**Window cleaning robot: product brief**

**Who and why**
- For households with tall windows, balcony glazing and frameless glass that can't be reached safely from inside.
- It climbs a pane by itself, wets it and wipes it.

**Performance**
- Carries 70 ml of cleaning liquid.
- Travels at 100 mm/s or more.
- On mains, is held against upright glass with at least three times its filled weight.
- Stays on damp upright glass for at least 15 minutes after a power cut.
- In a framed pane, leaves at most 6 mm unwiped along the sides and 25 mm, measured diagonally, in the corners.
- On frameless glass, notices the edge at full speed and stops before it loses its hold.

**Size and mass**
- At most 240 x 240 mm on the glass and 90 mm high.
- At most 1.5 kg empty, since it is placed with one hand.

**What it must fit**
- Our mains adapter: 24 V, 3 A (72 W), with a 5.5 x 2.1 mm locking plug.
- Our 4 mm safety rope. Its attachment must take 650 N, the catch after a fall.
- Washable wiping cloths that measure 5 to 7 mm thick as they wear.

**Handling and environment**
- The grip takes a 60 N pull away from the glass.
- Works outdoors in sun, spray and drips.

**Making it**
- 20,000 a year.
- Middle of the market: cost matters, but a robot that falls costs more.
- We mould plastic and rubber parts for small appliances and have our own toolroom. Our moulds take two slides at most.
- Our assembly stations have two grippers, so no step may need a third hand. Motors and electronic components are bought.

# The design

**What keeps it on the glass**

The filled robot weighs 1.37 kg, or 13.4 N. Three times that is 40 N. A fan that draws air from a shallow chamber supplies it without a partner behind the pane. The chamber is 148 mm square inside the wiping cloth. At 2,500 Pa it gives 0.148² x 2,500 = 55 N. The pressure also fades out under the cloth; counted to the cloth's middle, the force is about 77 N.

**A square cloth round a square chamber**

A single round cloth of the full 240 mm would leave 120 x 0.414 = 50 mm in a corner, twice the limit. Two turning discs of 120 mm also fill the width. With 29 mm of cloth round each, their openings are 62 mm across, and 2,500 Pa on both gives 15 N, barely the robot's weight.

A square pad of 206 mm wins. Lobes at the corners of the chassis touch the frame first, at 215 mm overall. The pad then stops 4.5 mm from the frame, and its rounded corners 22 mm from the frame's corner.

**Two tracks inside the chamber**

The pad has to slip, so something else has to grip. Two silicone belts run inside the chamber, 112 mm apart, and steer by a difference in speed. I estimate that 62 N of the 77 bear on them, which on damp glass gives 25 N of pull. Climbing takes 13.4 N for the weight and about 9 N of drag.

Each belt therefore pulls 11.2 N. At the 15.9 mm pitch radius that is 0.18 N m, or 0.25 with belt losses of 30%. A 24 V gearmotor gives 0.35 N m rated and 0.6 at its peak. Its 72 rpm move 100 mm of belt a turn, so 120 mm/s.

A spring of 29 N pushes the idler out. At rated torque the two runs differ by 22 N, so the slack run keeps 3.5 N. At the peak it goes slack, and ribs 0.7 mm outside the belt keep the 1.2 mm teeth in mesh. The belt's 29 N and a quarter of the 62 N from the glass act at right angles, so they load the gearbox shaft with about 33 N across, or 41 at the peak; its bearings are rated for 70.

**Where the motors go**

Each gearmotor is 65 mm long and points inward. In one line they need 130 mm between the track housings. With two housings of 27 mm, the pad and the lobes, the robot grows to 251 mm, over the limit. So one track drives at the rear and the other at the front, with the same pieces turned half round. The fan's inlet passes between the motors, and its bowl spreads out just above them. That stack, with the handle on top, makes 80 mm.

**The fan**

The closed impeller is 65 mm across and has nine backward blades. At 23,000 rpm its rim runs at 78 m/s, which in glass-filled nylon means a ring stress of about 1,360 x 78² = 8.3 MPa. I estimate 21,300 rpm for 2,500 Pa with 2 l/s leaking past the pad.

Impeller and shroud are moulded apart, because swept blades between two discs can't be drawn from a mould, and then welded. The air cools the motor on its way up the neck and leaves through 36 slots under the handle, away from the glass.

**A pad that can't lift the tracks**

Fixed to the chassis, a thick cloth would take the load off the belts. The pad sits instead on a plate that floats on four posts with light springs, 1.5 mm down and 2 mm up. It follows cloths from 4.5 to 8 mm thick. A tapered silicone lip seals the plate to the chassis through that travel.

**Noticing an edge**

The chamber's pressure falls only when the edge has reached the chamber, which is too late. A sprung plunger at each corner, 97 mm out, drops 2.6 mm past an edge and pulls its flag out of an optical switch's beam. It has dropped fully about 4 mm past the edge. That leaves 19 mm to the chamber, or 0.16 s at 120 mm/s.

**Power, and losing it**

At rated loads the fan takes 50 W, the drives 12, the pump 2, the logic 1.7 and the charger 4.2: about 70 W before converter losses.

A 14.8 V, 0.6 Ah pack holds 8.9 Wh, of which 86% reaches the loads. With the fan turned down to 23 W and 1 W for the rest, that lasts 19 minutes, and just 15 when age has taken a fifth of it, which is to be timed on an aged pack. A 0.5 Ah pack would last 22 minutes with the fan at 16.5 W, but a friction of 0.4 would then give only 15 N against the weight of 13.4. The drives and the pump have their own fuse, so their faults can't stop the fan. There is no brake; the controller holds a stopped track at its encoder's count. If their fuse blows, nothing surely keeps the robot from rolling down and off a frameless edge. Each gearmotor must hold 6.7 N x 15.9 mm = 0.11 N m without current, by the drag of its own gears and motor, to be measured with the fan running; a post of the fan 4 mm behind it leaves no room for a brake.

**Rope and handle**

The rope loops round an upright 5 mm stainless pin in a side niche, with 7 mm clear all round. Chassis and shell each hold one end. Taken between the middles of the sockets, 21.5 mm apart, 650 N at mid-height bends it to 285 MPa, at which an annealed pin could stay bent. The pin is therefore cold-drawn, with a proof strength of at least 450 MPa. With the rope at the bottom of the niche, the lower socket carries about 510 N on 5 x 5.5 mm, or 18 MPa in ABS. The pin's press fit, 0.08 mm on 5, already stretches that socket by 1.6%, which can crack it in time. The fit must be eased; the shell keeps the pin in anyway.

**Liquid**

The tank lies along the rear wall, and a weighted pick-up tube finds the lowest place in any heading. A solenoid pump feeds a 0.3 mm jet in the front wall, which wets the glass about 45 mm ahead.

**Materials and moulds**

At 20,000 a year moulds pay for most pieces of our own.
- Shell, chassis, plate, tank and housings are ABS. The shell needs slides for its front and rear walls only; the tank and each half of a track housing need one. The chassis needs none, since steel from below forms its snap hooks.
- Pulleys and plungers are acetal, because they slide. Impeller, shroud, motor plate and idler yokes are PA6-GF30, for stiffness.
- Belts, plate seal and filler plug are pressed silicone. Flat gaskets are die-cut foam.
- Motors, pump, battery, sensors, socket, hoses, pins and screws are bought.

**Leads, assembly and service**

No lead crosses a turning joint. The main board lies along the front wall, and each lead plugs into it. All leads from the shell share one plug and lie in loops that let the shell rise 100 mm.

Tracks, fan and tank are built as units and screwed into the chassis from above. Then one gripper holds the shell 60 mm up while the other connects its plug and hose. For service, the filler plug is pulled out and the pad peeled off; four screws show through holes in the pad plate, and the shell lifts.

**Check against the brief**

Not yet in the model below: tracks that surely hold without current, the eased fit of the rope pin, a plastic outside that bears the sun, and a lower current limit for the drives. Without the first two the robot could fall, which holds up its release, and so does the test on damp glass after a power cut.

- Size: met, 215 x 215 x 80 mm.
- Mass: met, 1.3 kg empty.
- Liquid: to be tested. The tank holds 72 ml, but pick-up and weld tongue take up nearly 2.
- Speed: met, 120 mm/s at rated speed.
- Hold: 4.1 times the weight from the chamber alone at 2,500 Pa; that pressure is to be tested.
- Climbing on damp glass: 25 N against 22 is a thin margin. To be tested.
- Power cut: 19 minutes by energy. At 1,490 Pa the hold is 46 N, and a friction of 0.4 gives 18 N against 13.4. To be tested on damp glass: with a friction below 0.3 the robot would slide and could fall, and the fan would have to run faster still on a larger pack.
- Unwiped glass: met, 4.5 mm at the sides and 22 mm in corners.
- Frameless edges: missed if the drives' fuse blows, until the gearmotors' drag is measured to hold the robot or, failing that, the fan's post is moved to make room for a brake. With the drives working, to be tested at full speed.
- Adapter: the 5.5 x 2.1 mm plug fits if it locks by a twist, as the socket does; the buyer has yet to say. 72 W is missed in the worst case: with both drives at their current limit the sum is 77 W. The controller must then switch off charger and pump, which brings it to 71. Losses in the converter and the supply's diode come on top, so the drives' current limit must come down too.
- Rope: 4 mm fits; 650 N is to be tested with the eased fit, as both sockets are plastic.
- Grip: met for a central pull. 60 N puts 15 N on each of the handle's four screws, or 0.3 MPa on 6 mm of thread. The neck's lugs, 7.6 x 2 mm with the screw 3 mm from the wall, bend to 9 MPa. A pull on one edge of the handle loads them much more and is to be tested.
- Cloths: met, 4.5 to 8 mm.
- Sun, spray and drips: to be tested. Plain ABS turns brittle in the sun, so shell, trim ring, chassis, handle and button must first change to ASA or a UV-stabilised grade.
- Two slides, two grippers: met.
- Cost: not costed.

design.py (build123d, millimetres) builds the pieces and their assembly, and ends with product, the parts list, where each made piece names the folder of its shop programs. Its other words: bodies: what moves as one, the first standing still; joins: how the copies of a body hold; joints: a tree, each at 0 in the pose drawn; holds_by: the pair that keeps a setting, or hand, or load; lifted: off the floor for this move; stops: copies that meet at the end of a range; couples: gears, screws, belts and cables; rolls: how it runs on the floor; springs: their two ends; cables: drawn only; order: each copy with the way it comes from, and how far; show: about six seconds of the product at work; along: threaded on before the wire is fixed; bends: pressed aside as the other moves; in_place: wound, tied or threaded where it sits; yearly: how many are made in a year; spec: the ratings, loads, sizes and flows of such a product; drives: what moves each axis; tools: tool points with their payload. Part 1 of 3:

FILE: design.py
"""Square window cleaning robot with two tracks, a suction fan and a sprayer. The glass is the floor; it heads toward -y."""

import functools
import math

from build123d import *


# ---- Moulding and screws
WALL, DRAFT, RIB_DRAFT = 2, 1, 0.6
BOSS, PILOT, CLEAR = 5.8, 2.2, 3.3  # for 2.9 thread-forming screws
SMALL_BOSS, SMALL_PILOT, SMALL_CLEAR = 4.6, 1.7, 2.5  # for 2.2 thread-forming screws
WELL, WELL_BORE = 9.8, 6.4  # takes a 2.9 screw's head
LEAD_IN = 0.4  # chamfer of pegs, posts and seats
DIRECTOR, DIRECTOR_W = 0.3, 0.6  # energy director of an ultrasonic weld: the pieces are drawn standing on it, and close by its height under the horn

# ---- Top shell
HALF, SEAM, SEAM_R, SHELL_WALL = 105, 17, 2, 2.5
SHOULDER, SHOULDER_HALF, SHOULDER_R, FACET_H, FACET_W = 44.5, 103.4, 11, 2.2, 1
LEAN = math.atan((HALF - SHOULDER_HALF) / (SHOULDER - SEAM))
LIP, LIP_H, LIP_PLAY = 0.95, 1.5, 0.15  # lap of the seam
CREST, RING_IN, RING_OUT, RING_H = 62, 84.7, 88.2, 1.8
PEGS, PEG_R, PEG_D, PEG_SLOT = 16, 86.2, 1.6, (2.6, 2)  # locate the ring for cementing, in radial slots that let the two shrink differently
DISH_EDGE, DISH_EDGE_Z, DISH_SLOPE, DISH_R, DISH_Z = 84.1, 63.5, 18, 46, 53
NECK_R, NECK_Z, NECK_BORE, NECK_SCREW_R, NECK_LUG, NECK_GATE = 27, 66, 24.5, 21.5, 7.6, 25.4
WINDOW_Y, WINDOW_W, WINDOW_L, WINDOW_R, WINDOW_SUNK, WINDOW_BEVEL = 73, 23, 12, 3, 0.5, 3.3
WINDOW_SEAT, WINDOW_FLANGE, WINDOW_SCREW_X = 53, 1.5, 16.5
OVAL_Z, OVAL_W, OVAL_H, OVAL_PROUD = 35.5, 13, 6.4, 0.5
OVAL_BACK, OVAL_FLANGE, EYE_X, JET_X = 24, 1.4, -3, 3.6
JET_D, JET_FLAT, JET_BORE, JET_LIP, JET_TURN = 3, 1.1, 0.3, 1.6, 40  # the lip turns the fan of spray onto the glass, 45 ahead of the wall
PLUG_X, PLUG_Z, PLUG_W, PLUG_H, PLUG_T, PLUG_TAB, PLUG_TAB_H = 37.5, 31.3, 21, 10.6, 1.4, 16, 5.4
PLUG_SUNK, PLUG_BEVEL, PLUG_NOTCH = 1.2, 0.8, 2.8
FILLER_X, FILLER_D, FILLER_NECK, TETHER_X, TETHER_D, TETHER_L = 41.5, 8, 13.4, 30.5, 2.6, 10.5
SOCKET_X, SOCKET_Z, SOCKET_MOUTH, SOCKET_CONE = 14.5, 26.2, 14.5, 21
SHELL_SCREW, SHELL_SCREW_Z = (95, 67), 32
KEEPER_X, KEEPER_Y, KEEPER_Z, KEEPER_GAP = -71, -72, 50.5, 1.8  # pairs of posts that hold the shell's harness

# ---- Eye of the safety rope: a steel pin in a niche of the left wall, with 7 clear all round it for a 4 mm rope
ROPE_X, ROPE_PIN, ROPE_FOOT, ROPE_BOSS = 97, (5, 30), 14.5, 9
NICHE_R, NICHE_WALL, NICHE_Z = 9.5, 1.5, (20, 33)

# ---- Handle
HANDLE, HANDLE_BULGE, HANDLE_R, HANDLE_SEAM, TOP = 40.5, 200, 22, 73.5, 80
CAP_KNUCKLE, CAP_BEVEL, CAP_CREST, PANEL, PANEL_Z = 76.5, 30, 37.7, 30.5, 78
CUP_FLOOR, CUP_KNUCKLE, CUP_BORE = 34, 72, 22.6
VENTS, VENT_W, VENT_IN, VENT_OUT = 36, 2.2, 28.5, 36  # exhaust under the handle
GUIDE, GUIDE_R, GUIDE_W, GUIDE_T = 28, 16, 2.8, 1.2
GUIDE_LEG, GUIDE_LEG_T, GUIDE_LEG_Z = 8, 1.8, 72
BUTTON_Y, BUTTON_D = 13, 16.3
BUTTON_TRAVEL, TACT_BODY, TACT_H, TACT_STEM = 1.3, 3.4, 6, 3.5  # 6 x 6 long-travel tact switch
KEY_BOARD, KEY_BOARD_Z, KEY_BOARD_T = (22, 58), 69.5, 1
KEY_HOLES, KEY_PLUG, BUZZER = [(-7, 0), (7, 0)], (-7.5, -8), (5.5, -16)
CAP_FOOT = NECK_Z + WALL - 0.5  # where the cap's bosses sit in the cup

# ---- Chassis
SKIRT_Z, SKIRT_WALL, LEG_Z, LEG_FROM = 10, 2.2, 4.5, 86
LOBE, LOBE_D, LOBE_TOP, LOBE_BEVEL, LOBE_ROUND = 99.4, 16.2, 15.6, 50, 0.8
DECK, FLOOR, BELLY, BELLY_R = 15, 6, 146, 9  # upper faces; the belly is square, so that the pad fits any way round
RIB, BELLY_RIB_X, BELLY_RIB_Y = 1.4, 18, 61
GRILLE_RINGS, GRILLE_PITCH, GRILLE_HOLE = 5, 4.5, 2.6
PORT, PORT_Z = (26, -54), 13  # nipple for the pressure sensor
SWITCH_Y, SWITCH_EARS, SWITCH_Z, SWITCH_TRAVEL = -54, 10.5, 12, 3
SWITCH_BODY, SWITCH_SLOT, SWITCH_FACE = (13, 9, 8), (7, 4), FLOOR + 1
HOOK_X, HOOK_T, HOOK_W, HOOK_BARB, HOOK_BARB_W, HOOK_NOSE = -94, 2, 9.2, 0.8, 5, 2.5  # their windows lie outside the seal

# ---- Pad and its floating plate
PAD, PAD_R, PAD_T, HEM, STITCH = 103, 38, 6, 1.5, 2.6
PLATE, PLATE_T = 104, 2
PLATE_CUT, PLATE_GAP, PLATE_DROP, PLATE_RISE = 98.5, 0.7, 1.5, SKIRT_Z - PAD_T - PLATE_T  # follows a pad from 4.5 to 8 thick
RIM_IN, COLLAR, COLLAR_Z = 2.1, 4.6, 10.6  # the rim rises inside the skirt; the collar's seat lies so far outside the belly
SEAL_BAND, SEAL_LIP, SEAL_ROOT, SEAL_TIP, SEAL_PRESS = 2.2, 8.3, 1.6, 0.3, 0.4  # the lip tapers, to stay soft
SEAL_GROOVE = 1.8  # round the collar; it squeezes the seal's band, which the suction would else draw up and off
SEAL_H = DECK - WALL - PAD_T - PLATE_T + PLATE_DROP + SEAL_PRESS  # free, as drawn: the deck still bends the lip when the plate hangs on its screws
STRIP, STRIP_AT, STRIP_ROOF = (52, 16, 2), (35, 90), 1.4  # both halves of the tape, mated
SPRING_Z = PAD_T + STRIP[2] + STRIP_ROOF
GUIDE_POST, POST_D, TOWER_Z, TOWER_D, TOWER_BORE = (93, 50), 5.6, 21, 13.4, 10
PLATE_SPRING = dict(outer=8.5, wire=0.4, active_coils=4, free_length=16, fitted_length=TOWER_Z - WALL - SPRING_Z)  # 0.7 N each

# ---- Tracks: X along the belt, Y up, Z outward
TRACK_X, AXLE_Z, WHEELBASE = 56, 19, 70
TEETH, PITCH, PULLEY_R, GROOVE, TOOTH = 20, 5, 15.5, (3.2, 1.9, 1.5), (2.65, 1.8, 1.2)  # T5 profile: root, tip, depth
BELT_W, TREAD, CORD_W, CORD_D = 16, (1.4, 1, 0.8), 13, 0.8
PULLEY_W, FLANGE_R, FLANGE_T, RIM_R, HUB_END = 16.6, 17.5, 1, 12, 9.5
CLAW_R, CLAW_T, CLAW_W, CLAW_BARB, CLAW_LEAN = 9.7, 1.2, 5, 0.5, 3  # the second flange's four claws catch behind the pulley's web
AXLE_D, AXLE_L, BUSH = 4, 30, (7, 6)
TAKE_UP, YOKE_W, YOKE_ARM, YOKE_BRIDGE, YOKE_L, YOKE_TIP = 0.7, 8, 2.1, 3, 21.5, 1.5  # the idler slides so far each way
BELT_SPRING = dict(outer=8, wire=1, active_coils=7, free_length=23, fitted_length=15)  # 29 N, half of it in each run of the belt
GUARD_R, GUARD_ANGLES = 19.7, (0, 45, 90)  # ribs nearer to the belt than its teeth are high
CASE_R, CASE_W, CASE_FOOT, FOOT_OUT = 22.5, 12.5, -12, 1
CASE_SCREWS = [(10, -6), (10, 6)]
LUG_W, INNER_LUG, OUTER_LUG = 8, (52.5, -6, -17.5, 2.5), (41, 3, 23, 3)  # X, seat, Z, thickness
GASKET_T = 1.5  # foam, squeezed to 1
CLIP, CLIP_X, CLIP_Y = (11, 12, 6), 62.5, 15  # for the leads that cross the tracks
GEAR_D, GEAR_L, CAN_D, CAN_L, HALL_L = 25, 28, 24.4, 31, 6  # 370 motor with a 25 mm planetary gearbox
GEAR_PILOT, GEAR_SCREWS, SHAFT_D, SHAFT_L, SHAFT_FLAT = 11, 19, 6, 20, 2.5  # its face and D-shaft
SHAFT_GRIP, SHAFT_RELIEF = 0.02, 0.2  # the pulley's bore is tight only across the flat and clear at both sides, so that it goes on without harm to the gearbox's bearings
MOTOR_FACE = -CASE_W - FOOT_OUT

# ---- Fan
FAN_R, FAN_WALL, FAN_Z, FAN_LUG_R, FAN_LUG_W, FAN_LUGS = 38.5, 1.6, 42, 42.5, 6.8, (25, 135, 205, 315)
INLET_R, INLET_Z, BOWL_Z, BOWL_SLOPE = 16.3, 21, 32.2, 0.3
CHIMNEY_R, CHIMNEY_Z, DOME_Z = 22, 57, 48.8
IMPELLER_R, IMPELLER_Z, IMPELLER_T, EYE_R, TIP_H, SHROUD_T, SHROUD_LIP, HUB_Z = 32.5, 41, 1.4, 14.5, 3.9, 1.5, 4, 31.5
BLADES, BLADE_T, BLADE_SWEEP, BLADE_SUNK, EYE_WALL = 9, 1.2, 62, 0.5, 1.2  # the blades stand in grooves, which centre the shroud
BALANCE_W, BALANCE_H = 3, 0.4  # bead that is milled to balance the rotor
FAN_SLOTS, FAN_SLOT_R, FAN_SLOT_W = 8, 33.7, 3
BLDC_D, BLDC_L, BLDC_Z, BLDC_SHAFT, BLDC_PILOT, BLDC_SCREW_R = 33, 22, 44.6, 3.175, 10, 9.5  # 1/8 inch shaft
HUB_BORE, HUB_MOUTH, KNURL_D, KNURL_L = 3.15, 3.9, 3.24, 7  # reamed, tight on the knurled shaft
FAN_RPM, SHAFT_SUNK = 23000, 0.5  # the shaft's tail lies open in the motor's back, for the anvil of the press

# ---- Corner probes: X points inward
PROBE, PLUNGER_D, PLUNGER_L, PLUNGER_BORE, PLUNGER_FLOOR = 97, 9.4, 26, 6.2, 3.4
PROBE_OUT, PROBE_IN, SLEEVE_D, SLEEVE_BORE = 2.6, 1, 13, 9.4
NOSE_R, NOSE_SLOPE = 3, 42  # the cone rides back up over the edge of the glass
FLAG_T, FLAG_L, FLAG_H, EAR, EAR_R = 1.3, 11.8, 5, 6, 0.9  # the rounded ears keep further from the shell's walls than the plunger's body
HOOD_W, HOOD_L, HOOD_WALL, HOOD_ROOF, HOOD_NOSE = 15, 22, 1.4, 1.6, 4.6
HOOD_Z = PLUNGER_L + PROBE_IN
FORK_X, FORK, HOOD_SCREW, HOOD_PIN = 10, (4.2, 6.4, 5.4), 17, 12  # slotted optical switch
CORNER_BOARD, CORNER_PLUG = (6, 27.5, 12), 24.3  # from, to, width
PROBE_SPRING = dict(outer=5.6, wire=0.35, active_coils=12, free_length=33, fitted_length=HOOD_Z - PLUNGER_FLOOR)

# ---- Sprayer, supply and boards
TANK_X, TANK_Y, TANK_STEP, TANK_TOP, TANK_WALL, TANK_R = (-69, 72), (59, 98), (33.5, 80), 42.5, 1.6, 4  # 72 ml
TANK_LUGS, TANK_RIBS, TANK_FOOT, DRAIN_Y = [(-28, 54.5), (28, 54.5)], [(-40, 73), (45, 90)], DECK + TANK_WALL + DIRECTOR, 100.3
OUTLET, NIPPLE_L, BARB_D, BARB_L, BARB_BORE, VENT_AT = (28, 69), 4.5, 3, 6, 1.2, (-50, 66)
PICKUP, PICKUP_BORE, PICKUP_BARB, PICKUP_END, SINKER = 2.5, 1.5, 2.8, -46, (9, 14)  # the weight falls to the lowest place in any heading
HOSE, HOSE_BORE, HOSE_BEND = 4.5, 2.5, 7
PUMP, PUMP_X, PUMP_EARS, PUMP_SEAT, PUMP_EAR_T = (13, 32, 16), 78, (5, 19.5), 20, 1.5
BATTERY, BATTERY_X = (26, 68, 20), -87
HOLDER_Y, HOLDER_W, HOLDER_TOP, JACK_D = 95, 22, 34.5, 10  # 5.5 x 2.1 twist-lock panel socket with M8 x 1
IR_BODY, GAUGE = (6, 8, 3.5), (7, 3.5)  # infrared and pressure sensors
BOARD, BOARD_Y, BOARD_Z, BOARD_T = (144, 40), -80, 23, 1.6
BOARD_HOLES = [(-67, -15), (67, -15), (-43, 5.5), (43, 5.5), (0, 5.5)]
PLUGS = {"supply": (-66.5, 13.5), "battery": (-55, 16), "switch": (-45, 16), "fan": (-33, 16), "shell": (-15.5, 16), "right drive": (3, 16), "left drive": (56.5, 16),
         "pump": (67.5, 15), "corner 1": (68, 7), "corner 2": (-68, 3), "corner 3": (-68, -5.5), "corner 4": (57, -16), "pressure": (42, 15)}
SHELL_WAYS = {"button": -4.5, "rear eye": 2.25, "front eye": 6.75}  # the places of its three branches in the shell's one plug


# ======== Sketches and features that recur
def at(z, sketch):
    return Plane.XY.offset(z) * sketch


def mirrored(x, y):
    return [(x, y), (-x, y), (-x, -y), (x, -y)]


def polar(radius, angles):
    return [(radius * math.cos(math.radians(a)), radius * math.sin(math.radians(a))) for a in angles]


def rise(run, angle):
    return run * math.tan(math.radians(angle))


def oblong(w, h, r=0, spots=((0, 0),), turn=0):
    with BuildSketch() as s:
        with Locations(*spots):
            RectangleRounded(w, h, r, rotation=turn) if r else Rectangle(w, h, rotation=turn)
    return s.sketch


def square(half, r=0):
    return oblong(2 * half, 2 * half, r)


def flatted(d, flat, more=0):
    """A round with one flat on its +Y side, more across."""
    with BuildSketch() as s:
        Circle((d + more) / 2)
        with Locations((0, flat + more / 2)):
            Rectangle(d, d, align=(Align.CENTER, Align.MIN), mode=Mode.SUBTRACT)
    return s.sketch


def prism(sketch, z0, z1, draft=DRAFT, mode=Mode.ADD):
    """The sketch at z0, extruded to z1 and narrowing by the draft."""
    extrude(at(z0, sketch), abs(z1 - z0), dir=(0, 0, 1 if z1 > z0 else -1), taper=draft, mode=mode)


def peg(spots, d, z0, z1, draft=DRAFT, mode=Mode.ADD):
    """Round bosses from their root at z0 to their tip at z1, d across at the tip."""
    radii = (d / 2 + rise(abs(z1 - z0), draft), d / 2)[:: 1 if z1 > z0 else -1]
    with Locations(*[(x, y, (z0 + z1) / 2) for x, y in spots]):
        Cone(*radii, abs(z1 - z0), mode=mode) if draft else Cylinder(d / 2, abs(z1 - z0), mode=mode)


def bore(spots, d, z0, z1, draft=0):
    """Holes from their mouth at z0 to their floor at z1, d across at the floor."""
    peg(spots, d, z0, z1, draft, Mode.SUBTRACT)


def pilot(spots, d, z0, z1):
    """Cored holes for thread-forming screws."""
    bore(spots, d, z0, z1, RIB_DRAFT)


def mouth(spots, d, z, way):
    """The lead-in of holes that open at z and run that way along Z."""
    bore(spots, d - 0.1, z, z + way * LEAD_IN, 45)


def spin(points, mode=Mode.ADD):
    """The profile of (radius, z) points, revolved about Z."""
    with BuildSketch(Plane.XZ) as s:
        with BuildLine():
            Polyline(*points, close=True)
        make_face()
    revolve(s.sketch, Axis.Z, mode=mode)


def level(edges, z):
    return edges.filter_by(lambda e: abs(e.center().Z - z) < 0.01 and e.bounding_box().size.Z < 0.01)


def wall_plane(side, x, z, depth=0):
    """On the shell's leaning wall (side 1 rear, -1 front), Z outward, so far below its face."""
    y = HALF - (z - SEAM) * math.tan(LEAN) - depth / math.cos(LEAN)
    return Plane((x, side * y, z), x_dir=(-side, 0, 0), z_dir=(0, side * math.cos(LEAN), math.sin(LEAN)))


def across(side, x, y, z):
    """Upright, Z along +y or -y."""
    return Plane((x, y, z), x_dir=(-side, 0, 0), z_dir=(0, side, 0))


CENTRE = [(0, 0)]
NECK_ANGLES = (45, 135, 225, 315)
ROPE = [(ROPE_X, 0)]
NECK_SCREWS = polar(NECK_SCREW_R, NECK_ANGLES)
FAN_SCREWS = polar(FAN_LUG_R, FAN_LUGS)
BLDC_SCREWS = polar(BLDC_SCREW_R, (90, 210, 330))
GEAR_HOLES = [(-GEAR_SCREWS / 2, 0), (GEAR_SCREWS / 2, 0)]
WINDOW_SCREWS = [(-WINDOW_SCREW_X, 0), (WINDOW_SCREW_X, 0)]
WINDOW_Z = DISH_EDGE_Z - rise(DISH_EDGE - WINDOW_Y, DISH_SLOPE) - WINDOW_SUNK
GUIDE_LEGS = [(0, side * (GUIDE - GUIDE_W / 2)) for side in (-1, 1)]
SWITCH_SCREWS = [(-SWITCH_EARS, SWITCH_Y), (SWITCH_EARS, SWITCH_Y)]
PUMP_SCREWS = [(PUMP_X + PUMP_EARS[0], side * PUMP_EARS[1]) for side in (-1, 1)]
BOARD_SCREWS = [(x, y + BOARD_Y) for x, y in BOARD_HOLES]
INNER_SCREWS, OUTER_SCREWS = (mirrored(TRACK_X + z, x) for x, _, z, _ in (INNER_LUG, OUTER_LUG))
CORNERS = [Location((x, y, 0), (0, 0, 225 + 90 * k)) for k, (x, y) in enumerate(mirrored(PROBE, PROBE))]
TRACKS = [Plane((side * TRACK_X, 0, AXLE_Z), x_dir=(0, side, 0), z_dir=(side, 0, 0)).location for side in (1, -1)]
STRIPS = [Rot(0, 0, 90 * k) * Pos(side * STRIP_AT[0], STRIP_AT[1]) for k in range(4) for side in (-1, 1)]
HOOKS = [Location((HOOK_X, -side * BATTERY[1] / 2, DECK), (0, 0, 90 * side)) for side in (1, -1)]


def in_corners(*points):
    return [tuple((place * Pos(x, y)).position)[:2] for place in CORNERS for x, y in points]


# ======== Top shell, trim and windows
@functools.cache
def shell_body(inset):
    """Leaning walls, a narrow facet, then straight lines from the square shoulder to the round crest; inset below the skin."""
    z = SHOULDER - FACET_H / 2 - 0.3 * inset
    half, r = HALF - inset - (z - SEAM) * math.tan(LEAN), SHOULDER_R - inset
    corner = 90 * math.pi * r / (4 * (half - r) + math.pi * r)
    turns = [45 + 90 * k + side * corner / 2 for k in range(4) for side in (-1, 1)]
    with BuildSketch() as crest:
        with BuildLine():
            for a, b in zip(turns, turns[1:] + [turns[0] + 360]):
                CenterArc((0, 0), RING_OUT + 0.2 - inset / 2, a, b - a)
        make_face()
    with BuildPart() as p:
        loft([at(SEAM, square(HALF - inset, SEAM_R - inset / 2)), at(z, square(half, r)), at(z + FACET_H - 0.45 * inset, square(half - FACET_W + 0.2 * inset, r - FACET_W + 0.2 * inset)),
              at(CREST - inset, crest.sketch)], ruled=True)
    return p.part


def dish_section(inset):
    """All that lies under the dish and its flared neck, inset below the skin."""
    slope = math.radians(DISH_SLOPE)
    blend = (DISH_EDGE - DISH_R - (DISH_EDGE_Z - DISH_Z) / math.tan(slope)) / math.tan(slope / 2)
    flare = ((DISH_R - NECK_R) ** 2 + (NECK_Z - DISH_Z) ** 2) / (2 * (NECK_Z - DISH_Z))
    low = (DISH_R, DISH_Z - inset)
    neck = (DISH_R - math.sqrt((flare + inset) ** 2 - (DISH_Z + flare - NECK_Z) ** 2), NECK_Z)
    start = (DISH_R + (blend + inset) * math.sin(slope), DISH_Z + blend - (blend + inset) * math.cos(slope))
    edge = (DISH_EDGE, start[1] + (DISH_EDGE - start[0]) * math.tan(slope))
    with BuildSketch(Plane.XZ) as s:
        with BuildLine():
            RadiusArc(neck, low, -flare - inset)
            RadiusArc(low, start, -blend - inset)
            Polyline(start, edge, (RING_IN - 0.1, edge[1]), (RING_IN - 0.1, SHOULDER), (0, SHOULDER), (0, NECK_Z), neck)
        make_face()
    return s.sketch


@functools.cache
def shell_solid(inset):
    """The shell's whole body with dish and neck, inset below the skin."""
    with BuildPart() as p:
        add(shell_body(inset))
        bore(CENTRE, 2 * (RING_IN - 0.1), TOP, SHOULDER)
        revolve(dish_section(inset), Axis.Z)
        if inset:
            spin([(DISH_R, CREST - inset), (RING_OUT, CREST - inset), (RING_OUT, TOP), (DISH_R, TOP)], Mode.SUBTRACT)
    return p.part


def plug_oval(more=0):
    with BuildSketch() as s:
        SlotOverall(PLUG_W + 2 * more, PLUG_H + 2 * more)
    return s.sketch


def plug_tab(length, more=0):
    return oblong(length, PLUG_TAB_H + 2 * more, 1.5, [(-length / 2, 0)])


def niche(r, end):
    """Half round behind the rope pin, and straight out to x = end."""
    with BuildSketch() as s:
        with BuildLine():
            ThreePointArc((ROPE_X, r), (ROPE_X - r, 0), (ROPE_X, -r))
            Polyline((ROPE_X, -r), (end, -r), (end, r), (ROPE_X, r))
        make_face()
    return s.sketch


def niche_door():
    with BuildPart() as p:
        prism(oblong(8, 2 * NICHE_R - 0.6, 0, [(HALF - 0.5, 0)]), SEAM, NICHE_Z[1] - 0.5, 3)
        fillet(level(p.edges(), NICHE_Z[1] - 0.5).filter_by(Axis.X), 3)
    return p.part


def neck_lugs(width):
    with BuildSketch() as s:
        with PolarLocations(NECK_SCREW_R + 3, 4, NECK_ANGLES[0]):
            SlotCenterToCenter(6, width)
    return s.sketch


def shell_rebate():
    with BuildPart() as p:
        prism(square(HALF - SHELL_WALL + LIP + LIP_PLAY, 1.2), SEAM, SEAM + LIP_H + 0.2, 3)
    return p.part


@functools.cache
def make_top_shell():
    window_screws = [(x, y + WINDOW_Y) for x, y in WINDOW_SCREWS]
    apart = (KEEPER_GAP + 2.4) / 2
    with BuildPart() as inside:
        # niche of the rope, and the ribbed socket of its pin
        prism(niche(NICHE_R + NICHE_WALL + 0.3, HALF), CREST, SEAM + LIP_H, RIB_DRAFT)
        prism(niche(NICHE_R + 0.1, HALF + 1), SEAM + LIP_H, CREST, RIB_DRAFT, Mode.SUBTRACT)
        prism(niche(ROPE_BOSS / 2 + 0.2, HALF), CREST, NICHE_Z[1], RIB_DRAFT)
        prism(oblong(1.9, 2 * NICHE_R + 1, 0, ROPE), CREST, NICHE_Z[1] + 0.5, RIB_DRAFT)
        prism(oblong(NICHE_R + 0.5, 1.9, 0, [(ROPE_X - NICHE_R / 2 - 0.25, 0)]), CREST, NICHE_Z[1] + 0.5, RIB_DRAFT)
        peg([spot for way in (-apart, apart) for spot in ((KEEPER_X + way, 0), (KEEPER_X / 2, KEEPER_Y + way))], 2.3, CREST, KEEPER_Z)
        peg(mirrored(*SHELL_SCREW), BOSS, CREST, SHELL_SCREW_Z)
        peg(window_screws, SMALL_BOSS, CREST, WINDOW_SEAT)
        # ribs that hold the tank down, and the socket holder in its channels
        prism(oblong(1.6, 8, 0, TANK_RIBS), CREST, TANK_TOP + 0.2, RIB_DRAFT)
        prism(oblong(1.5, 10, 0, [(SOCKET_X, HOLDER_Y + 4)]), CREST, HOLDER_TOP + 0.2, RIB_DRAFT)
        pilot(ROPE, ROPE_PIN[0] - 1, NICHE_Z[1], CREST)
        add(shell_solid(SHELL_WALL / 2), mode=Mode.INTERSECT)
    with BuildPart() as p:
        add(shell_solid(0))
        add(shell_solid(SHELL_WALL), mode=Mode.SUBTRACT)
        add(inside.part)
        add(shell_rebate(), mode=Mode.SUBTRACT)
        pilot(mirrored(*SHELL_SCREW), PILOT, SHELL_SCREW_Z, SHOULDER + 1)
        pilot(window_screws, SMALL_PILOT, WINDOW_SEAT, WINDOW_SEAT + 5.8)
        with BuildSketch(Plane.XY.offset(CREST)):
            with PolarLocations(PEG_R, PEGS, 180 / PEGS):
                SlotOverall(*PEG_SLOT)
        extrude(amount=-SHELL_WALL, mode=Mode.SUBTRACT)
        add(niche_door(), mode=Mode.SUBTRACT)
        pilot(ROPE, ROPE_PIN[0] + 0.1, NICHE_Z[1], ROPE_FOOT + ROPE_PIN[1] + 0.4)
        bore(ROPE, ROPE_PIN[0], NICHE_Z[1], NICHE_Z[1] + 2 * LEAD_IN, 45)
        # lugs for the handle
        with BuildSketch(Plane.XY.offset(NECK_Z)):
            add(neck_lugs(NECK_LUG))
            Circle(NECK_R - 1, mode=Mode.INTERSECT)
            with Locations(*NECK_SCREWS):
                Circle(CLEAR / 2, mode=Mode.SUBTRACT)
        extrude(amount=-WALL)
        # top window in its bevelled recess
        prism(oblong(WINDOW_W + 0.3, WINDOW_L + 0.3, WINDOW_R + 0.15, [(0, WINDOW_Y)]), WINDOW_SEAT, TOP, 0, Mode.SUBTRACT)
        slope = Pos(0, WINDOW_Y, WINDOW_Z) * Rot(DISH_SLOPE, 0, 0)
        loft([slope * at(-0.4, oblong(WINDOW_W - 0.4, WINDOW_L, WINDOW_R)),
              slope * at(1.2, oblong(WINDOW_W + 2 * WINDOW_BEVEL, WINDOW_L + 2 * WINDOW_BEVEL, WINDOW_R + 2))], ruled=True, mode=Mode.SUBTRACT)
        # front oval
        with BuildSketch(across(-1, 0, -HALF, OVAL_Z)):
            SlotOverall(OVAL_W + 0.3, OVAL_H + 0.4)
        extrude(amount=-5, mode=Mode.SUBTRACT)
        # filler: the plug's bevelled recess with a notch for a fingernail, and the holes of its stem and its tether
        recess = wall_plane(1, PLUG_X, PLUG_Z, PLUG_SUNK)
        loft([recess * plug_oval(0.25), recess * at(2 * PLUG_SUNK, plug_oval(0.25 + 2 * PLUG_BEVEL))], ruled=True, mode=Mode.SUBTRACT)
        extrude(recess * plug_tab(PLUG_TAB + PLUG_NOTCH, 0.3), 2 * PLUG_SUNK, dir=(0, 1, 0), mode=Mode.SUBTRACT)
        with BuildSketch(across(1, FILLER_X, HALF, PLUG_Z)):
            Circle(FILLER_D / 2 + 0.6)
            with Locations((FILLER_X - TETHER_X, 0)):
                Circle(TETHER_D / 2)
        extrude(amount=-5, mode=Mode.SUBTRACT)
        # funnel of the supply socket
        with BuildSketch(across(1, SOCKET_X, HALF, SOCKET_Z)):
            Circle(SOCKET_MOUTH / 2 + 0.2)
        extrude(amount=-4, taper=SOCKET_CONE, mode=Mode.SUBTRACT)
    return p.part


def make_trim_ring():
    with BuildPart() as p:
        with BuildSketch():
            Circle(RING_OUT)
            Circle(RING_IN, mode=Mode.SUBTRACT)
        extrude(amount=RING_H)
        top = level(p.edges(), RING_H).sort_by(SortBy.RADIUS)
        fillet(top[-1], 1)
        peg(polar(PEG_R, [(k + 0.5) * 360 / PEGS for k in range(PEGS)]), PEG_D, 0, -SHELL_WALL, RIB_DRAFT)
        chamfer(level(p.edges(), -SHELL_WALL), LEAD_IN)
    return p.part


def make_top_window():
    slope = Plane(Pos(0, 0, WINDOW_Z - WINDOW_SEAT) * Rot(DISH_SLOPE, 0, 0))
    with BuildPart() as p:
        prism(oblong(WINDOW_W, WINDOW_L, WINDOW_R), 0, 12, RIB_DRAFT)
        split(bisect_by=slope, keep=Keep.BOTTOM)
        prism(oblong(2 * WINDOW_SCREW_X + 7, WINDOW_L + 2, 4), 0, -WINDOW_FLANGE, 0)
        with BuildPart(mode=Mode.SUBTRACT):
            prism(oblong(WINDOW_W - 3.6, IR_BODY[1] + 0.16, 1.5), -WINDOW_FLANGE, 12, RIB_DRAFT)
            split(bisect_by=slope.offset(-1.5), keep=Keep.BOTTOM)
        bore(WINDOW_SCREWS, SMALL_CLEAR, 0, -WINDOW_FLANGE)
    return p.part


def make_front_window():
    w, h, deep = IR_BODY
    eye = [(EYE_X, 0)]
    with BuildPart() as p:
        with BuildSketch():
            SlotOverall(OVAL_W, OVAL_H)
        extrude(amount=SHELL_WALL + OVAL_PROUD)
        fillet(level(p.edges(), SHELL_WALL + OVAL_PROUD), OVAL_PROUD)
        prism(oblong(OVAL_BACK, h + 3, 2), 0, -OVAL_FLANGE, 0)
        prism(oblong(w + 2.2, h + 2.2, 0.8, eye), -OVAL_FLANGE, -deep, 0)
        prism(oblong(w + 0.1, h + 0.1, 0, eye), -deep, -OVAL_FLANGE + 0.4, 0, Mode.SUBTRACT)
        bore(eye, 4.3, -deep, 1.2)
        prism(Pos(JET_X, 0) * flatted(JET_D, JET_FLAT, 0.05), -OVAL_FLANGE, SHELL_WALL + OVAL_PROUD, 0, Mode.SUBTRACT)
        mouth([(JET_X, 0)], JET_D - 0.2, -OVAL_FLANGE, 1)
    return p.part


def make_filler_plug():
    """Its hollow stem seals in the tank's neck, and ends in a bead that catches behind the tank's wall. Pulled out, it hangs on its barbed tether."""
    r, t = FILLER_D / 2, TETHER_D / 2 + 0.05
    with BuildPart() as stem:
        spin([(0, 0.5), (r + 0.25, 0.5), (r + 0.25, -7), (r + 0.55, -7.4), (r + 0.55, -7.8), (r - 0.4, -9.2), (r - 1.5, -9.2), (r - 1.6, -0.4), (0, -0.4)])
    with BuildPart() as tether:
        spin([(0, 0.5), (t, 0.5), (t, -TETHER_L), (t + 0.5, -TETHER_L - 0.2), (t + 0.5, -TETHER_L - 0.8), (t - 0.6, -TETHER_L - 3), (0, -TETHER_L - 3)])
    with BuildPart() as p:
        prism(plug_oval() + plug_tab(PLUG_TAB), 0, PLUG_T, 0)
        fillet(level(p.edges(), PLUG_T), 0.5)
        add([Pos(PLUG_X - x, 0) * Rot(math.degrees(LEAN), 0, 0) * part.part for x, part in ((FILLER_X, stem), (TETHER_X, tether))])
    return p.part


FILLER_GASKET = (FILLER_D + 7, FILLER_D + 0.8)


def make_filler_gasket():
    """Shuts the gap between the tank's neck and the shell, whose leaning wall wedges down over it."""
    with BuildPart() as p:
        peg(CENTRE, FILLER_GASKET[0], 0, GASKET_T, 0)
        bore(CENTRE, FILLER_GASKET[1], 0, GASKET_T)
    return p.part


# ======== Handle
def pillow(half):
    """The handle's outline, a square with bulging sides, offset to this half width."""
    grow, back, apart = half - HANDLE, HANDLE_BULGE - HANDLE, HANDLE_BULGE - HANDLE_R
    c = (math.sqrt(2 * apart**2 - back**2) - back) / 2
    span = math.degrees(math.asin(c / apart))
    with BuildSketch() as s:
        with BuildLine():
            for turn in range(0, 360, 90):
                CenterArc(Vector(-back, 0).rotate(Axis.Z, turn), HANDLE_BULGE + grow, turn - span, 2 * span)
                CenterArc(Vector(c, c).rotate(Axis.Z, turn), HANDLE_R + grow, turn + span, 90 - 2 * span)
        make_face()
    return s.sketch


def guide_band(play=0):
    with BuildSketch() as s:
        add(square(GUIDE + play, GUIDE_R + play))
        add(square(GUIDE - GUIDE_W - play, GUIDE_R - GUIDE_W - play), mode=Mode.SUBTRACT)
    return s.sketch


def lofted(*rows, mode=Mode.ADD):
    """Straight flanks through the handle's outline at (half width, z)."""
    loft([at(z, pillow(half)) for half, z in rows], ruled=True, mode=mode)


def make_handle_cap():
    ceiling, inner = PANEL_Z - WALL, HANDLE - WALL
    with BuildPart() as p:
        lofted((HANDLE, HANDLE_SEAM), (HANDLE - 0.1, CAP_KNUCKLE), (HANDLE - 0.1 - rise(TOP - CAP_KNUCKLE, CAP_BEVEL), TOP))
        lofted((PANEL, PANEL_Z), (CAP_CREST, TOP), mode=Mode.SUBTRACT)
        fillet(level(p.edges(), CAP_KNUCKLE), 4)
        fillet(level(p.edges(), PANEL_Z), 10)
        with BuildPart(mode=Mode.SUBTRACT):
            lofted((inner, HANDLE_SEAM), (inner - 0.1, ceiling - 0.2), (inner - 0.9, ceiling + 1.2))
            lofted((PANEL + 0.3, ceiling), (PANEL + 4.6, ceiling + 1.2), mode=Mode.SUBTRACT)
        peg(NECK_SCREWS, BOSS, ceiling, CAP_FOOT)
        pilot(NECK_SCREWS, PILOT, CAP_FOOT, ceiling + 0.4)
        peg(KEY_HOLES, SMALL_BOSS, ceiling, KEY_BOARD_Z + KEY_BOARD_T)
        pilot(KEY_HOLES, SMALL_PILOT, KEY_BOARD_Z + KEY_BOARD_T, ceiling + 0.55)
        prism(guide_band(0.1), PANEL_Z - 1, TOP, 0, Mode.SUBTRACT)
        prism(oblong(GUIDE_LEG + 0.3, GUIDE_LEG_T + 0.3, 0, GUIDE_LEGS), ceiling, PANEL_Z, 0, Mode.SUBTRACT)
        bore([(0, BUTTON_Y)], BUTTON_D + 0.5, PANEL_Z, ceiling)
    return p.part


def cup_body(inset):
    with BuildPart() as p:
        lofted((CUP_FLOOR - 0.4 * inset, NECK_Z + inset), (HANDLE - 0.1 - 1.5 * inset, CUP_KNUCKLE - 0.05 * inset), (HANDLE - 1.5 * inset, HANDLE_SEAM + LIP_H * bool(inset)))
    return p.part


def make_handle_cup():
    with BuildPart() as p:
        add(cup_body(0))
        fillet(level(p.edges(), CUP_KNUCKLE) + level(p.edges(), NECK_Z), 2.5)
        prism(pillow(HANDLE - WALL - 0.1), HANDLE_SEAM, HANDLE_SEAM + LIP_H, 2)
        add(cup_body(WALL), mode=Mode.SUBTRACT)
        # spigot in the neck, between its lugs
        with BuildSketch(Plane.XY.offset(NECK_Z)):
            Circle(NECK_BORE - 0.2)
            add(neck_lugs(NECK_LUG + 0.4), mode=Mode.SUBTRACT)
        extrude(amount=-LIP_H)
        with BuildSketch(Plane.XY.offset(NECK_Z - LIP_H)):
            Circle(CUP_BORE)
            add(neck_lugs(NECK_LUG + 0.4), mode=Mode.SUBTRACT)
        extrude(amount=LIP_H + WALL, mode=Mode.SUBTRACT)
        bore(NECK_SCREWS, CLEAR, NECK_Z, NECK_Z + WALL)
        bore(NECK_SCREWS, BOSS + 0.3, NECK_Z + WALL, CAP_FOOT)
        bore(polar(NECK_GATE, NECK_ANGLES[:1]), 3.9, NECK_Z, NECK_Z + 0.6)  # room for the rest of the shell's gate
        # rib that bears the button board under a finger
        prism(oblong(10, 1.4, 0, [(0, 2 * BUTTON_Y)]), NECK_Z + WALL, KEY_BOARD_Z - 0.1, 0)
        # exhaust slots
        with BuildSketch(Plane.XY.offset(NECK_Z)):
            with PolarLocations((VENT_IN + VENT_OUT) / 2, VENTS):
                SlotOverall(VENT_OUT - VENT_IN, VENT_W)
        extrude(amount=HANDLE_SEAM - NECK_Z, mode=Mode.SUBTRACT)
    return p.part


def make_light_guide():
    with BuildPart() as p:
        prism(guide_band(), 0, GUIDE_T, 0)
        prism(oblong(GUIDE_LEG, GUIDE_LEG_T, 0, GUIDE_LEGS), 0, GUIDE_LEG_Z - PANEL_Z + 1)
    return p.part


def make_button():
    foot = KEY_BOARD_Z + KEY_BOARD_T + TACT_H - PANEL_Z
    with BuildPart() as p:
        peg(CENTRE, BUTTON_D, -WALL, 0, 0)
        fillet(level(p.edges(), 0), 0.4)
        peg(CENTRE, BUTTON_D + 2.4, -WALL, -WALL - 1.1, 0)
        bore(CENTRE, BUTTON_D - 3, -WALL - 1.1, foot, 2)
        # socket that is pushed onto the switch's stem; the flange keeps the button in the cap
        peg(CENTRE, TACT_STEM + 2, foot, foot - 1.2, 0)
        bore(CENTRE, TACT_STEM - 0.05, foot - 1.2, foot)
    return p.part


# ======== Chassis
def belly(more=0):
    return square(BELLY / 2 + more, BELLY_R + more)


def hook_steel(height):
    """The steel that comes up through the deck to form a hook's barb."""
    rows = ((-WALL, -0.55, 2.2, HOOK_BARB_W + 2.8), (height + 0.1, -0.32, HOOK_BARB + 0.1, HOOK_BARB_W + 0.4))
    with BuildPart() as p:
        loft([at(z, oblong(x1 - x0, w, 0, [((x0 + x1) / 2, 0)])) for z, x0, x1, w in rows], ruled=True)
    return p.part


def make_hook(height):
    """A snap hook whose barb points along X."""
    with BuildPart() as p:
        prism(oblong(HOOK_T, HOOK_W, 0, [(-HOOK_T / 2 - 0.1, 0)]), 0, height + HOOK_NOSE, RIB_DRAFT)
        with BuildSketch(Plane.XZ):
            with BuildLine():
                Polyline((-0.6, height + 0.1), (HOOK_BARB, height + 0.1), (HOOK_BARB, height + 0.6), (-0.6, height + HOOK_NOSE), close=True)
            make_face()
        extrude(amount=HOOK_BARB_W / 2, both=True)
    return p.part


@functools.cache
def make_chassis():
    under, inner = DECK - WALL, HALF - SHELL_WALL
    probes, tracks = mirrored(PROBE, PROBE), [(-TRACK_X, 0), (TRACK_X, 0)]
    with BuildSketch() as rim:
        add(square(HALF))
        with Locations(*mirrored(LOBE, LOBE)):
            Circle(LOBE_D / 2)
        fillet(rim.vertices().filter_by(lambda v: abs(max(abs(v.X), abs(v.Y)) - HALF) < 0.01), 2.5)
    with BuildSketch() as hollow:
        add(square(HALF - SKIRT_WALL))
        with Locations(*mirrored(LOBE, LOBE)):
            Circle(LOBE_D / 2 - SKIRT_WALL)
        with Locations(*probes):
            Circle(SLEEVE_D / 2, mode=Mode.SUBTRACT)
        offset(amount=-0.6)
        offset(amount=0.6)
    with BuildPart() as p:
        # deck with its skirt, corner legs and lobes
        prism(rim.sketch, LOBE_TOP, LEG_Z)
        fillet(level(p.edges(), LEG_Z), LOBE_ROUND)
        prism(rim.sketch, LOBE_TOP, SEAM, LOBE_BEVEL)
        prism(square(HALF, SEAM_R), LOBE_TOP, SEAM)
        prism(hollow.sketch, LEG_Z, under, RIB_DRAFT, Mode.SUBTRACT)
        for turn in (0, 90):
            prism(oblong(2 * LEG_FROM, 3 * HALF, turn=turn), LEG_Z, SKIRT_Z, 2, Mode.SUBTRACT)
        prism(square(inner + LIP, 1.1), SEAM, SEAM + LIP_H, 3)
        prism(square(inner, 0.6), SEAM + LIP_H, DECK, RIB_DRAFT, Mode.SUBTRACT)
        bore(probes, SLEEVE_BORE, DECK, LEG_Z, RIB_DRAFT)
        # belly: the roof of the suction chamber
        prism(belly(), under, FLOOR - WALL, 2)
        fillet(level(p.edges(), FLOOR - WALL), 2.5)
        prism(belly(0.07 - WALL), DECK, FLOOR, 2, Mode.SUBTRACT)
        prism(oblong(2 * (CASE_W - WALL) - 0.6, WHEELBASE + 2 * FLANGE_R - 1, 2, tracks), FLOOR, FLOOR - WALL, 0, Mode.SUBTRACT)
        # ribs that stiffen the belly and the deck
        prism(oblong(2 * (TRACK_X - CASE_W - FOOT_OUT) - 1, RIB, 0, [(0, side * BELLY_RIB_Y) for side in (-1, 1)]), FLOOR, FLOOR + 7, RIB_DRAFT)
        prism(oblong(RIB, BELLY / 2 - BELLY_RIB_Y - 1, 0, mirrored(BELLY_RIB_X, (BELLY / 2 + BELLY_RIB_Y - 1) / 2)), FLOOR, FLOOR + 7, RIB_DRAFT)
        prism(oblong(RIB, 2 * BELLY_RIB_X, 0, [(side * (BELLY_RIB_X + 13), 0) for side in (-1, 1)]), FLOOR, FLOOR + 7, RIB_DRAFT)
        prism(oblong(BOARD[0] - 4, RIB, 0, [(0, BOARD_Y - 5)]), DECK, DECK + 3, RIB_DRAFT)
        # posts of the fan, cored from below
        peg(FAN_SCREWS, BOSS + 0.4, FLOOR, FAN_Z - WALL)
        pilot(FAN_SCREWS, PILOT, FAN_Z - WALL, FAN_Z - WALL - 8)
        bore(FAN_SCREWS, 3.6, FLOOR - WALL, FAN_Z - WALL - 9.8, RIB_DRAFT)
        # bosses of the tracks, the tank, the main board and the corner hoods
        for spots, root, top in ((INNER_SCREWS, FLOOR, AXLE_Z + INNER_LUG[1]), (OUTER_SCREWS, DECK, AXLE_Z + OUTER_LUG[1]), (TANK_LUGS, FLOOR, DECK),
                                 (BOARD_SCREWS, DECK, BOARD_Z), (in_corners((HOOD_SCREW, 0)), DECK, HOOD_Z)):
            peg(spots, BOSS, root, top)
            pilot(spots, PILOT, top, root - 0.6)
        # tapered pins that catch a hood before its spring bears, and those that lead each track's foot to its place
        peg(in_corners(*[(HOOD_PIN, side * (HOOD_W / 2 - HOOD_WALL - 1.25)) for side in (-1, 1)]), 1.4, DECK, DECK + 8, 3.5)
        end, flank = WHEELBASE / 2 + CASE_R + FOOT_OUT + 1.65, CASE_W + FOOT_OUT + 1.65
        peg([tuple((track * Pos(x, 0, z)).position)[:2] for track in TRACKS for x, z in ((-end, 0), (end, 0), (-42, -flank), (8, -flank), (-25, flank), (25, flank))], 1.2, FLOOR, FLOOR + 6, 9.5)
        # socket of the rope pin, ribbed to the sill of its niche
        with BuildPart():
            prism(niche(NICHE_R + NICHE_WALL, inner + 0.5), DECK, SEAM + LIP_H)
            prism(niche(NICHE_R, inner + 1), SEAM + LIP_H, DECK, DRAFT, Mode.SUBTRACT)
        prism(oblong(RIB, 2 * NICHE_R + 1, 0, ROPE), DECK, SEAM + LIP_H)
        prism(oblong(inner + NICHE_R + 1 - ROPE_X, RIB, 0, [((inner + ROPE_X - NICHE_R) / 2, 0)]), DECK, SEAM + LIP_H)
        peg(ROPE, ROPE_BOSS, DECK, NICHE_Z[0])
        bore(ROPE, ROPE_PIN[0] - 0.08, NICHE_Z[0], ROPE_FOOT)
        mouth(ROPE, ROPE_PIN[0] - 0.08, NICHE_Z[0], -1)
        # bosses of the pump
        peg(PUMP_SCREWS, SMALL_BOSS, DECK, PUMP_SEAT)
        pilot(PUMP_SCREWS, SMALL_PILOT, PUMP_SEAT, DECK - 0.6)
        # battery switch and pressure port
        peg(SWITCH_SCREWS, SMALL_BOSS, FLOOR, SWITCH_Z)
        pilot(SWITCH_SCREWS, SMALL_PILOT, SWITCH_Z, FLOOR - 0.4)
        prism(oblong(*SWITCH_SLOT, 0.5, [(0, SWITCH_Y)]), FLOOR, FLOOR - WALL, 0, Mode.SUBTRACT)
        peg([PORT], BARB_D, FLOOR, PORT_Z)
        bore([PORT], BARB_BORE, FLOOR - WALL, PORT_Z, RIB_DRAFT)
        # wells of the shell's screws, towers of the pad plate's springs
        for spots, d, room, top, hole in ((mirrored(*SHELL_SCREW), WELL, WELL_BORE, SHELL_SCREW_Z, CLEAR), (mirrored(*GUIDE_POST), TOWER_D, TOWER_BORE, TOWER_Z, POST_D + 0.7)):
            peg(spots, d, DECK, top)
            bore(spots, room, under, top - WALL, DRAFT)
            bore(spots, hole, top, top - WALL)
        mouth(mirrored(*GUIDE_POST), POST_D + 0.7, TOWER_Z - WALL, 1)
        # channels of the socket holder
        for side in (-1, 1):
            x = SOCKET_X + side * HOLDER_W / 2
            prism(oblong(3.8, 5.8, 0, [(x, HOLDER_Y + WALL / 2)]), DECK, HOLDER_TOP - 3, RIB_DRAFT)
            prism(oblong(4, WALL + 0.5, 0, [(x - side * 1.7, HOLDER_Y + WALL / 2)]), HOLDER_TOP - 3, DECK, RIB_DRAFT, Mode.SUBTRACT)
        # fences of battery, pump and tank
        prism(oblong(1.3, 8, 0, [(BATTERY_X + dx, dy) for dx, dy in mirrored(BATTERY[0] / 2 + 0.8, 20)]), DECK, DECK + 5)
        prism(oblong(5, 1.3, 0, [(PUMP_X - 2.5, side * (PUMP[1] / 2 + 0.8)) for side in (-1, 1)]), DECK, DECK + 4)
        prism(oblong(14, 1.3, 0, [(TANK_X[0] + 14, TANK_STEP[1] + 0.85), (TANK_X[1] - 14, TANK_Y[1] + 0.85)]), DECK, DECK + 4)
        # hooks of the battery
        add([place * make_hook(BATTERY[2]) for place in HOOKS])
        add([place * hook_steel(BATTERY[2]) for place in HOOKS], mode=Mode.SUBTRACT)
        # drain under the filler
        bore([(FILLER_X, DRAIN_Y)], 2.5, DECK, under)
        # suction grille
        bore([spot for k in range(1, GRILLE_RINGS + 1) for spot in polar(k * GRILLE_PITCH, [60 * i / k for i in range(6 * k)])], GRILLE_HOLE, FLOOR, FLOOR - WALL)
    return p.part


# ======== Pad plate and pad
def plate_outline(inset=0):
    """Square, with its corners cut back from the legs and the probes."""
    end = LEG_FROM - 0.7
    with BuildSketch() as s:
        with BuildLine():
            Polyline(*[Vector(x, y).rotate(Axis.Z, turn) for turn in range(0, 360, 90) for x, y in ((PLATE, end), (PLATE_CUT, end), (end, PLATE_CUT), (end, PLATE))], close=True)
        make_face()
        if inset:
            offset(amount=-inset, kind=Kind.INTERSECTION)
        fillet(s.vertices(), 2)
    return s.sketch


def strip_outline(more, outward=0):
    with BuildSketch() as s:
        with Locations(*[place * Pos(0, outward / 2) for place in STRIPS]):
            RectangleRounded(STRIP[0] + 2 * more, STRIP[1] + 2 * more + outward, 2 + more / 2)
    return s.sketch


def make_pad_plate():
    top = PAD_T + PLATE_T
    posts = mirrored(*GUIDE_POST)
    with BuildPart() as p:
        prism(plate_outline(RIM_IN), top, COLLAR_Z)
        prism(plate_outline(RIM_IN + RIB), COLLAR_Z, top, DRAFT, Mode.SUBTRACT)
        # groove of the seal: a rib as high as the tape's pockets, and the collar inside it
        prism(belly(COLLAR + SEAL_GROOVE + RIB), top, SPRING_Z)
        prism(belly(COLLAR + SEAL_GROOVE), SPRING_Z, top, DRAFT, Mode.SUBTRACT)
        prism(belly(COLLAR + SEAL_GROOVE + LEAD_IN), SPRING_Z, SPRING_Z - LEAD_IN - 0.1, 45, Mode.SUBTRACT)
        prism(belly(COLLAR), top, COLLAR_Z)
        prism(belly(COLLAR - RIB), COLLAR_Z, top, DRAFT, Mode.SUBTRACT)
        prism(plate_outline(), top, PAD_T)
        prism(belly(PLATE_GAP), PAD_T, top, DRAFT, Mode.SUBTRACT)
        # pockets of the tape, roofed at an even wall
        prism(strip_outline(0.3 + STRIP_ROOF, 1.4), top, SPRING_Z, 0)
        prism(strip_outline(0.3), PAD_T, PAD_T + STRIP[2], 0, Mode.SUBTRACT)
        peg(posts, POST_D - 0.2, SPRING_Z, TOWER_Z + PLATE_DROP, RIB_DRAFT)
        chamfer(level(p.edges(), TOWER_Z + PLATE_DROP), LEAD_IN)
        pilot(posts, PILOT, TOWER_Z + PLATE_DROP, SPRING_Z + 0.4)
        bore(mirrored(*SHELL_SCREW), WELL_BORE + 0.6, PAD_T, top)
    return p.part


def round_collar(*rows, mode=Mode.ADD):
    """Straight flanks through (distance from the seal's bore, z)."""
    loft([at(z, belly(COLLAR - 0.2 + more)) for more, z in rows], ruled=True, mode=mode)


def make_plate_seal():
    """A band that is pressed into the groove round the plate's collar. The air outside presses its lip up against the deck."""
    with BuildPart() as p:
        round_collar((SEAL_BAND, 0), (SEAL_BAND + 0.1, 1.6), (SEAL_LIP, SEAL_H - 0.3), (SEAL_LIP, SEAL_H))
        round_collar((0, 0), (0, 2.2), mode=Mode.SUBTRACT)
        round_collar((SEAL_BAND + 0.8 - SEAL_ROOT, 2.2), (SEAL_LIP - SEAL_TIP, SEAL_H), mode=Mode.SUBTRACT)
    return p.part


def make_tape_half():
    with BuildPart() as p:
        prism(oblong(STRIP[0], STRIP[1], 2), 0, STRIP[2] / 2, 0)
    return p.part


def make_pad():
    with BuildPart() as p:
        prism(square(PAD - HEM, PAD_R - HEM), 0, PAD_T, 0)
        prism(belly(1), 0, PAD_T, 0, Mode.SUBTRACT)
    return p.part

def make_pad_hem():
    """Overlock stitches round the pad's edge."""
    edge = square(PAD, PAD_R).wire()
    count = 4 * round(edge.length / STITCH / 4)
    points = []
    for k in range(count):
        for part, sunk in ((0, 0), (0.6, 0), (0.8, 0.7)):
            u = (k + part) / count
            points.append(edge @ u + (edge % u).rotate(Axis.Z, 90) * sunk * (1 if (edge @ u).cross(edge % u).Z > 0 else -1))
    with BuildPart() as p:
        with BuildSketch():
            with BuildLine():
                Polyline(*points, close=True)
            make_face()
            add(square(PAD - HEM, PAD_R - HEM), mode=Mode.SUBTRACT)
        extrude(amount=PAD_T, dir=(0, 0, 1))
    return p.part


def make_spring(outer, wire, fitted_length, **_):
    with BuildPart() as p:
        peg(CENTRE, outer, 0, fitted_length, 0)
        bore(CENTRE, outer - 2 * wire, 0, fitted_length)
    return p.part


# ======== Tracks
DRIVE, IDLER = [(WHEELBASE / 2, 0)], [(-WHEELBASE / 2, 0)]
YOKE_IN, YOKE_BACK = HUB_END + 0.1, YOKE_L - WHEELBASE / 2
SPRING_END = YOKE_BACK + BELT_SPRING["fitted_length"]


def arch(r, bottom=CASE_FOOT):
    """The outline of a track's housing, r round the axles and open at the bottom."""
    with BuildSketch() as s:
        with Locations((0, (r + bottom) / 2)):
            Rectangle(WHEELBASE + 2 * r, r - bottom)
        fillet(s.vertices().group_by(Axis.Y)[-1], r)
    return s.sketch


def case_room(side):
    with BuildPart() as p:
        prism(arch(CASE_R - WALL, CASE_FOOT - 2), 0, side * (CASE_W - WALL))
    return p.part


def case_rebate():
    with BuildPart() as p:
        prism(arch(CASE_R - WALL + LIP + 0.1, CASE_FOOT - 2), 0, LIP_H + 0.2, 0)
    return p.part


def yoke_way(more=0):
    """The channel in which an arm of the idler's yoke slides."""
    start, end = -WHEELBASE / 2 - AXLE_D / 2 - TAKE_UP - 0.5, YOKE_BACK + TAKE_UP + 0.5
    return oblong(end - start + 2 * more, YOKE_W + 0.4 + 2 * more, 0.3 + more, [((start + end) / 2, 0)])


def pin_way(more=0):
    """The slot in which an end of the idler's pin slides."""
    with BuildSketch() as s:
        with Locations(*IDLER):
            SlotCenterToCenter(2 * TAKE_UP - 0.1, AXLE_D + 0.1 + 2 * more)
    return s.sketch


def case_half(side, lug):
    """What both halves of a track's housing share: tray, foot, lugs, the belt's guards and the idler's slide."""
    x, seat, z, thick = lug
    channel = side * (YOKE_IN + YOKE_ARM + 0.2)
    with BuildPart() as lugs:
        prism(oblong(LUG_W, thick + 0.1, 0, [(way * x, seat + thick / 2) for way in (-1, 1)]), side * (CASE_W - 1), z + side * LUG_W / 2, RIB_DRAFT)
        tips = lugs.edges().group_by(Axis.Z)[-1 if side > 0 else 0]
        fillet(tips.filter_by(Axis.Y), LUG_W / 2 - 0.5)
        with Locations(*[Location((way * x, seat, z), (90, 0, 0)) for way in (-1, 1)]):
            Cylinder(CLEAR / 2, 4 * thick, mode=Mode.SUBTRACT)
    with BuildPart() as p:
        prism(arch(CASE_R), 0, side * CASE_W)
        prism(oblong(WHEELBASE + 2 * (CASE_R + FOOT_OUT), WALL, 0, [(0, CASE_FOOT + WALL / 2)]), 0, side * (CASE_W + FOOT_OUT), RIB_DRAFT)
        add(case_room(side), mode=Mode.SUBTRACT)
        add(lugs.part)
        peg([(WHEELBASE / 2 + x, y) for x, y in polar(GUARD_R + 1.1, GUARD_ANGLES)], 2, side * (CASE_W - WALL), side * WALL, RIB_DRAFT)
        prism(yoke_way(1.6), side * CASE_W, channel + side * 1.6, 0)
        prism(pin_way(1.7), side * CASE_W, side * (AXLE_L / 2 + 1.8))
        prism(yoke_way(), side * (CASE_W - WALL), channel, 0, Mode.SUBTRACT)
        prism(pin_way(), channel, side * (AXLE_L / 2 + 0.15), 0, Mode.SUBTRACT)
        prism(pin_way(LEAD_IN - 0.05), channel, channel + side * LEAD_IN, 45, Mode.SUBTRACT)
        # rib that keeps the spring on the belt's middle
        prism(oblong(10, RIB, 0, [(SPRING_END - 4.5 - 2 * (side > 0), 0)]), side * (CASE_W - WALL), side * (BELT_SPRING["outer"] / 2 + 0.2), RIB_DRAFT)
    return p.part


def make_track_housing():
    with BuildPart() as p:
        add(case_half(-1, INNER_LUG))
        # tongue of the lap joint
        with BuildPart():
            prism(arch(CASE_R - WALL + LIP), 0, LIP_H)
            prism(arch(CASE_R - WALL + rise(LIP_H, DRAFT), CASE_FOOT - 2), LIP_H, 0, DRAFT, Mode.SUBTRACT)
        # seat of the gearmotor
        holes = [(x + WHEELBASE / 2, y) for x, y in GEAR_HOLES]
        prism(oblong(GEAR_D + 1, GEAR_D - 6, 8, DRIVE), -CASE_W, MOTOR_FACE, 0)
        bore(DRIVE, GEAR_PILOT + 0.1, MOTOR_FACE, 0)
        mouth(DRIVE, GEAR_PILOT + 0.1, MOTOR_FACE, 1)
        with Locations(*[(x, y, WALL - CASE_W) for x, y in holes]):
            CounterSinkHole(1.7, 3.36, 4, 90)  # ISO 10642 M3
        # cradle of the spring
        d = BELT_SPRING["outer"]
        prism(oblong(WALL + 0.1, d + 3.6, 0, [(SPRING_END + WALL / 2 - 0.02, 0)]), WALL - CASE_W, d / 2, RIB_DRAFT)
        prism(oblong(12, 1.6, 0, [(SPRING_END - 5, side * (d / 2 + 0.95)) for side in (-1, 1)]), WALL - CASE_W, d / 2, RIB_DRAFT)
        prism(oblong(16, 1.6, 0, [(SPRING_END + 7, side * (d / 2 + 0.95)) for side in (-1, 1)]), WALL - CASE_W, -0.5, RIB_DRAFT)
        peg(CASE_SCREWS, BOSS, WALL - CASE_W, 0)
        pilot(CASE_SCREWS, PILOT, 0, WALL - CASE_W - 0.4)
    return p.part


def make_track_cover():
    with BuildPart() as p:
        add(case_half(1, OUTER_LUG))
        add(case_rebate(), mode=Mode.SUBTRACT)
        peg(CASE_SCREWS, WELL, CASE_W - WALL, 0)
        bore(CASE_SCREWS, WELL_BORE, CASE_W, WALL, DRAFT)
        bore(CASE_SCREWS, CLEAR, WALL, 0)
        # ring that keeps the drive pulley on its shaft, and runs clear of it
        peg(DRIVE, SHAFT_D + 4, CASE_W - WALL, HUB_END + 0.4, 0)
        bore(DRIVE, SHAFT_D + 1, HUB_END + 0.4, CASE_W - WALL)
    return p.part


def make_idler_yoke():
    """Hands the spring's push on to both ends of the idler's pin, which lies along X through the origin."""
    with BuildPart() as p:
        prism(oblong(2 * (YOKE_IN + YOKE_ARM), YOKE_W, 0.5), -YOKE_L, YOKE_TIP, RIB_DRAFT)
        prism(oblong(2 * YOKE_IN + 0.4, 2 * YOKE_W), YOKE_TIP, YOKE_BRIDGE - YOKE_L, RIB_DRAFT, Mode.SUBTRACT)
        with BuildSketch(Plane.YZ):
            Circle(AXLE_D / 2)
            Trapezoid(AXLE_D + 0.6, YOKE_TIP, 90 - math.degrees(math.atan(0.3 / YOKE_TIP)), rotation=180, align=(Align.CENTER, Align.MAX))
        extrude(amount=CASE_W, both=True, mode=Mode.SUBTRACT)
    return p.part


TRACK_GASKET = (WHEELBASE + 2 * (CASE_R + FOOT_OUT), 2 * (CASE_W + FOOT_OUT) - 0.2, 2), (WHEELBASE + 2 * (CASE_R - WALL) - 1, 2 * (CASE_W - WALL) - 0.4, 1)
SWITCH_GASKET = (*SWITCH_BODY[:2], 1), (*SWITCH_SLOT, 1)


def make_gasket(outer, inner):
    """A flat frame: length, width and corner radius, outside and inside."""
    with BuildPart() as p:
        prism(oblong(*outer), 0, GASKET_T, 0)
        prism(oblong(*inner), 0, GASKET_T, 0, Mode.SUBTRACT)
    return p.part


def notch(size, way):
    """A tooth or groove whose root lies on Y = 0 and whose tip points along way * Y."""
    root, tip, depth = size
    more = (root - tip) / 2 / depth
    with BuildSketch() as s:
        with BuildLine():
            Polyline((-root / 2 - more / 2, -way / 2), (root / 2 + more / 2, -way / 2), (tip / 2, way * depth), (-tip / 2, way * depth), close=True)
        make_face()
    return s.sketch if s.sketch.face().normal_at().Z > 0 else Sketch([-s.sketch.face()])


@functools.cache
def wheel(hub):
    """Toothed rim, web and hub, with a flange on the inner side and windows for the claws of the other."""
    half = PULLEY_W / 2
    with BuildSketch() as teeth:
        Circle(PULLEY_R + rise(half, RIB_DRAFT))
        with Locations(*[Rot(0, 0, 360 * k / TEETH) * Pos(0, PULLEY_R) for k in range(TEETH)]):
            add(notch(GROOVE, -1), mode=Mode.SUBTRACT)
    with BuildPart() as p:
        prism(teeth.sketch, -half, half, RIB_DRAFT)
        peg(CENTRE, 2 * FLANGE_R, -half, -half - FLANGE_T, 0)
        for way in (-1, 1):
            bore(CENTRE, 2 * RIM_R, way * HUB_END, way * WALL / 2, DRAFT)
            peg(CENTRE, hub, way * WALL / 2, way * HUB_END)
        with PolarLocations(CLAW_R + 1, 4):
            Box(2, CLAW_W + 0.2, WALL, mode=Mode.SUBTRACT)
    return p.part


CLAW_Z = -(PULLEY_W + WALL) / 2 - 0.05
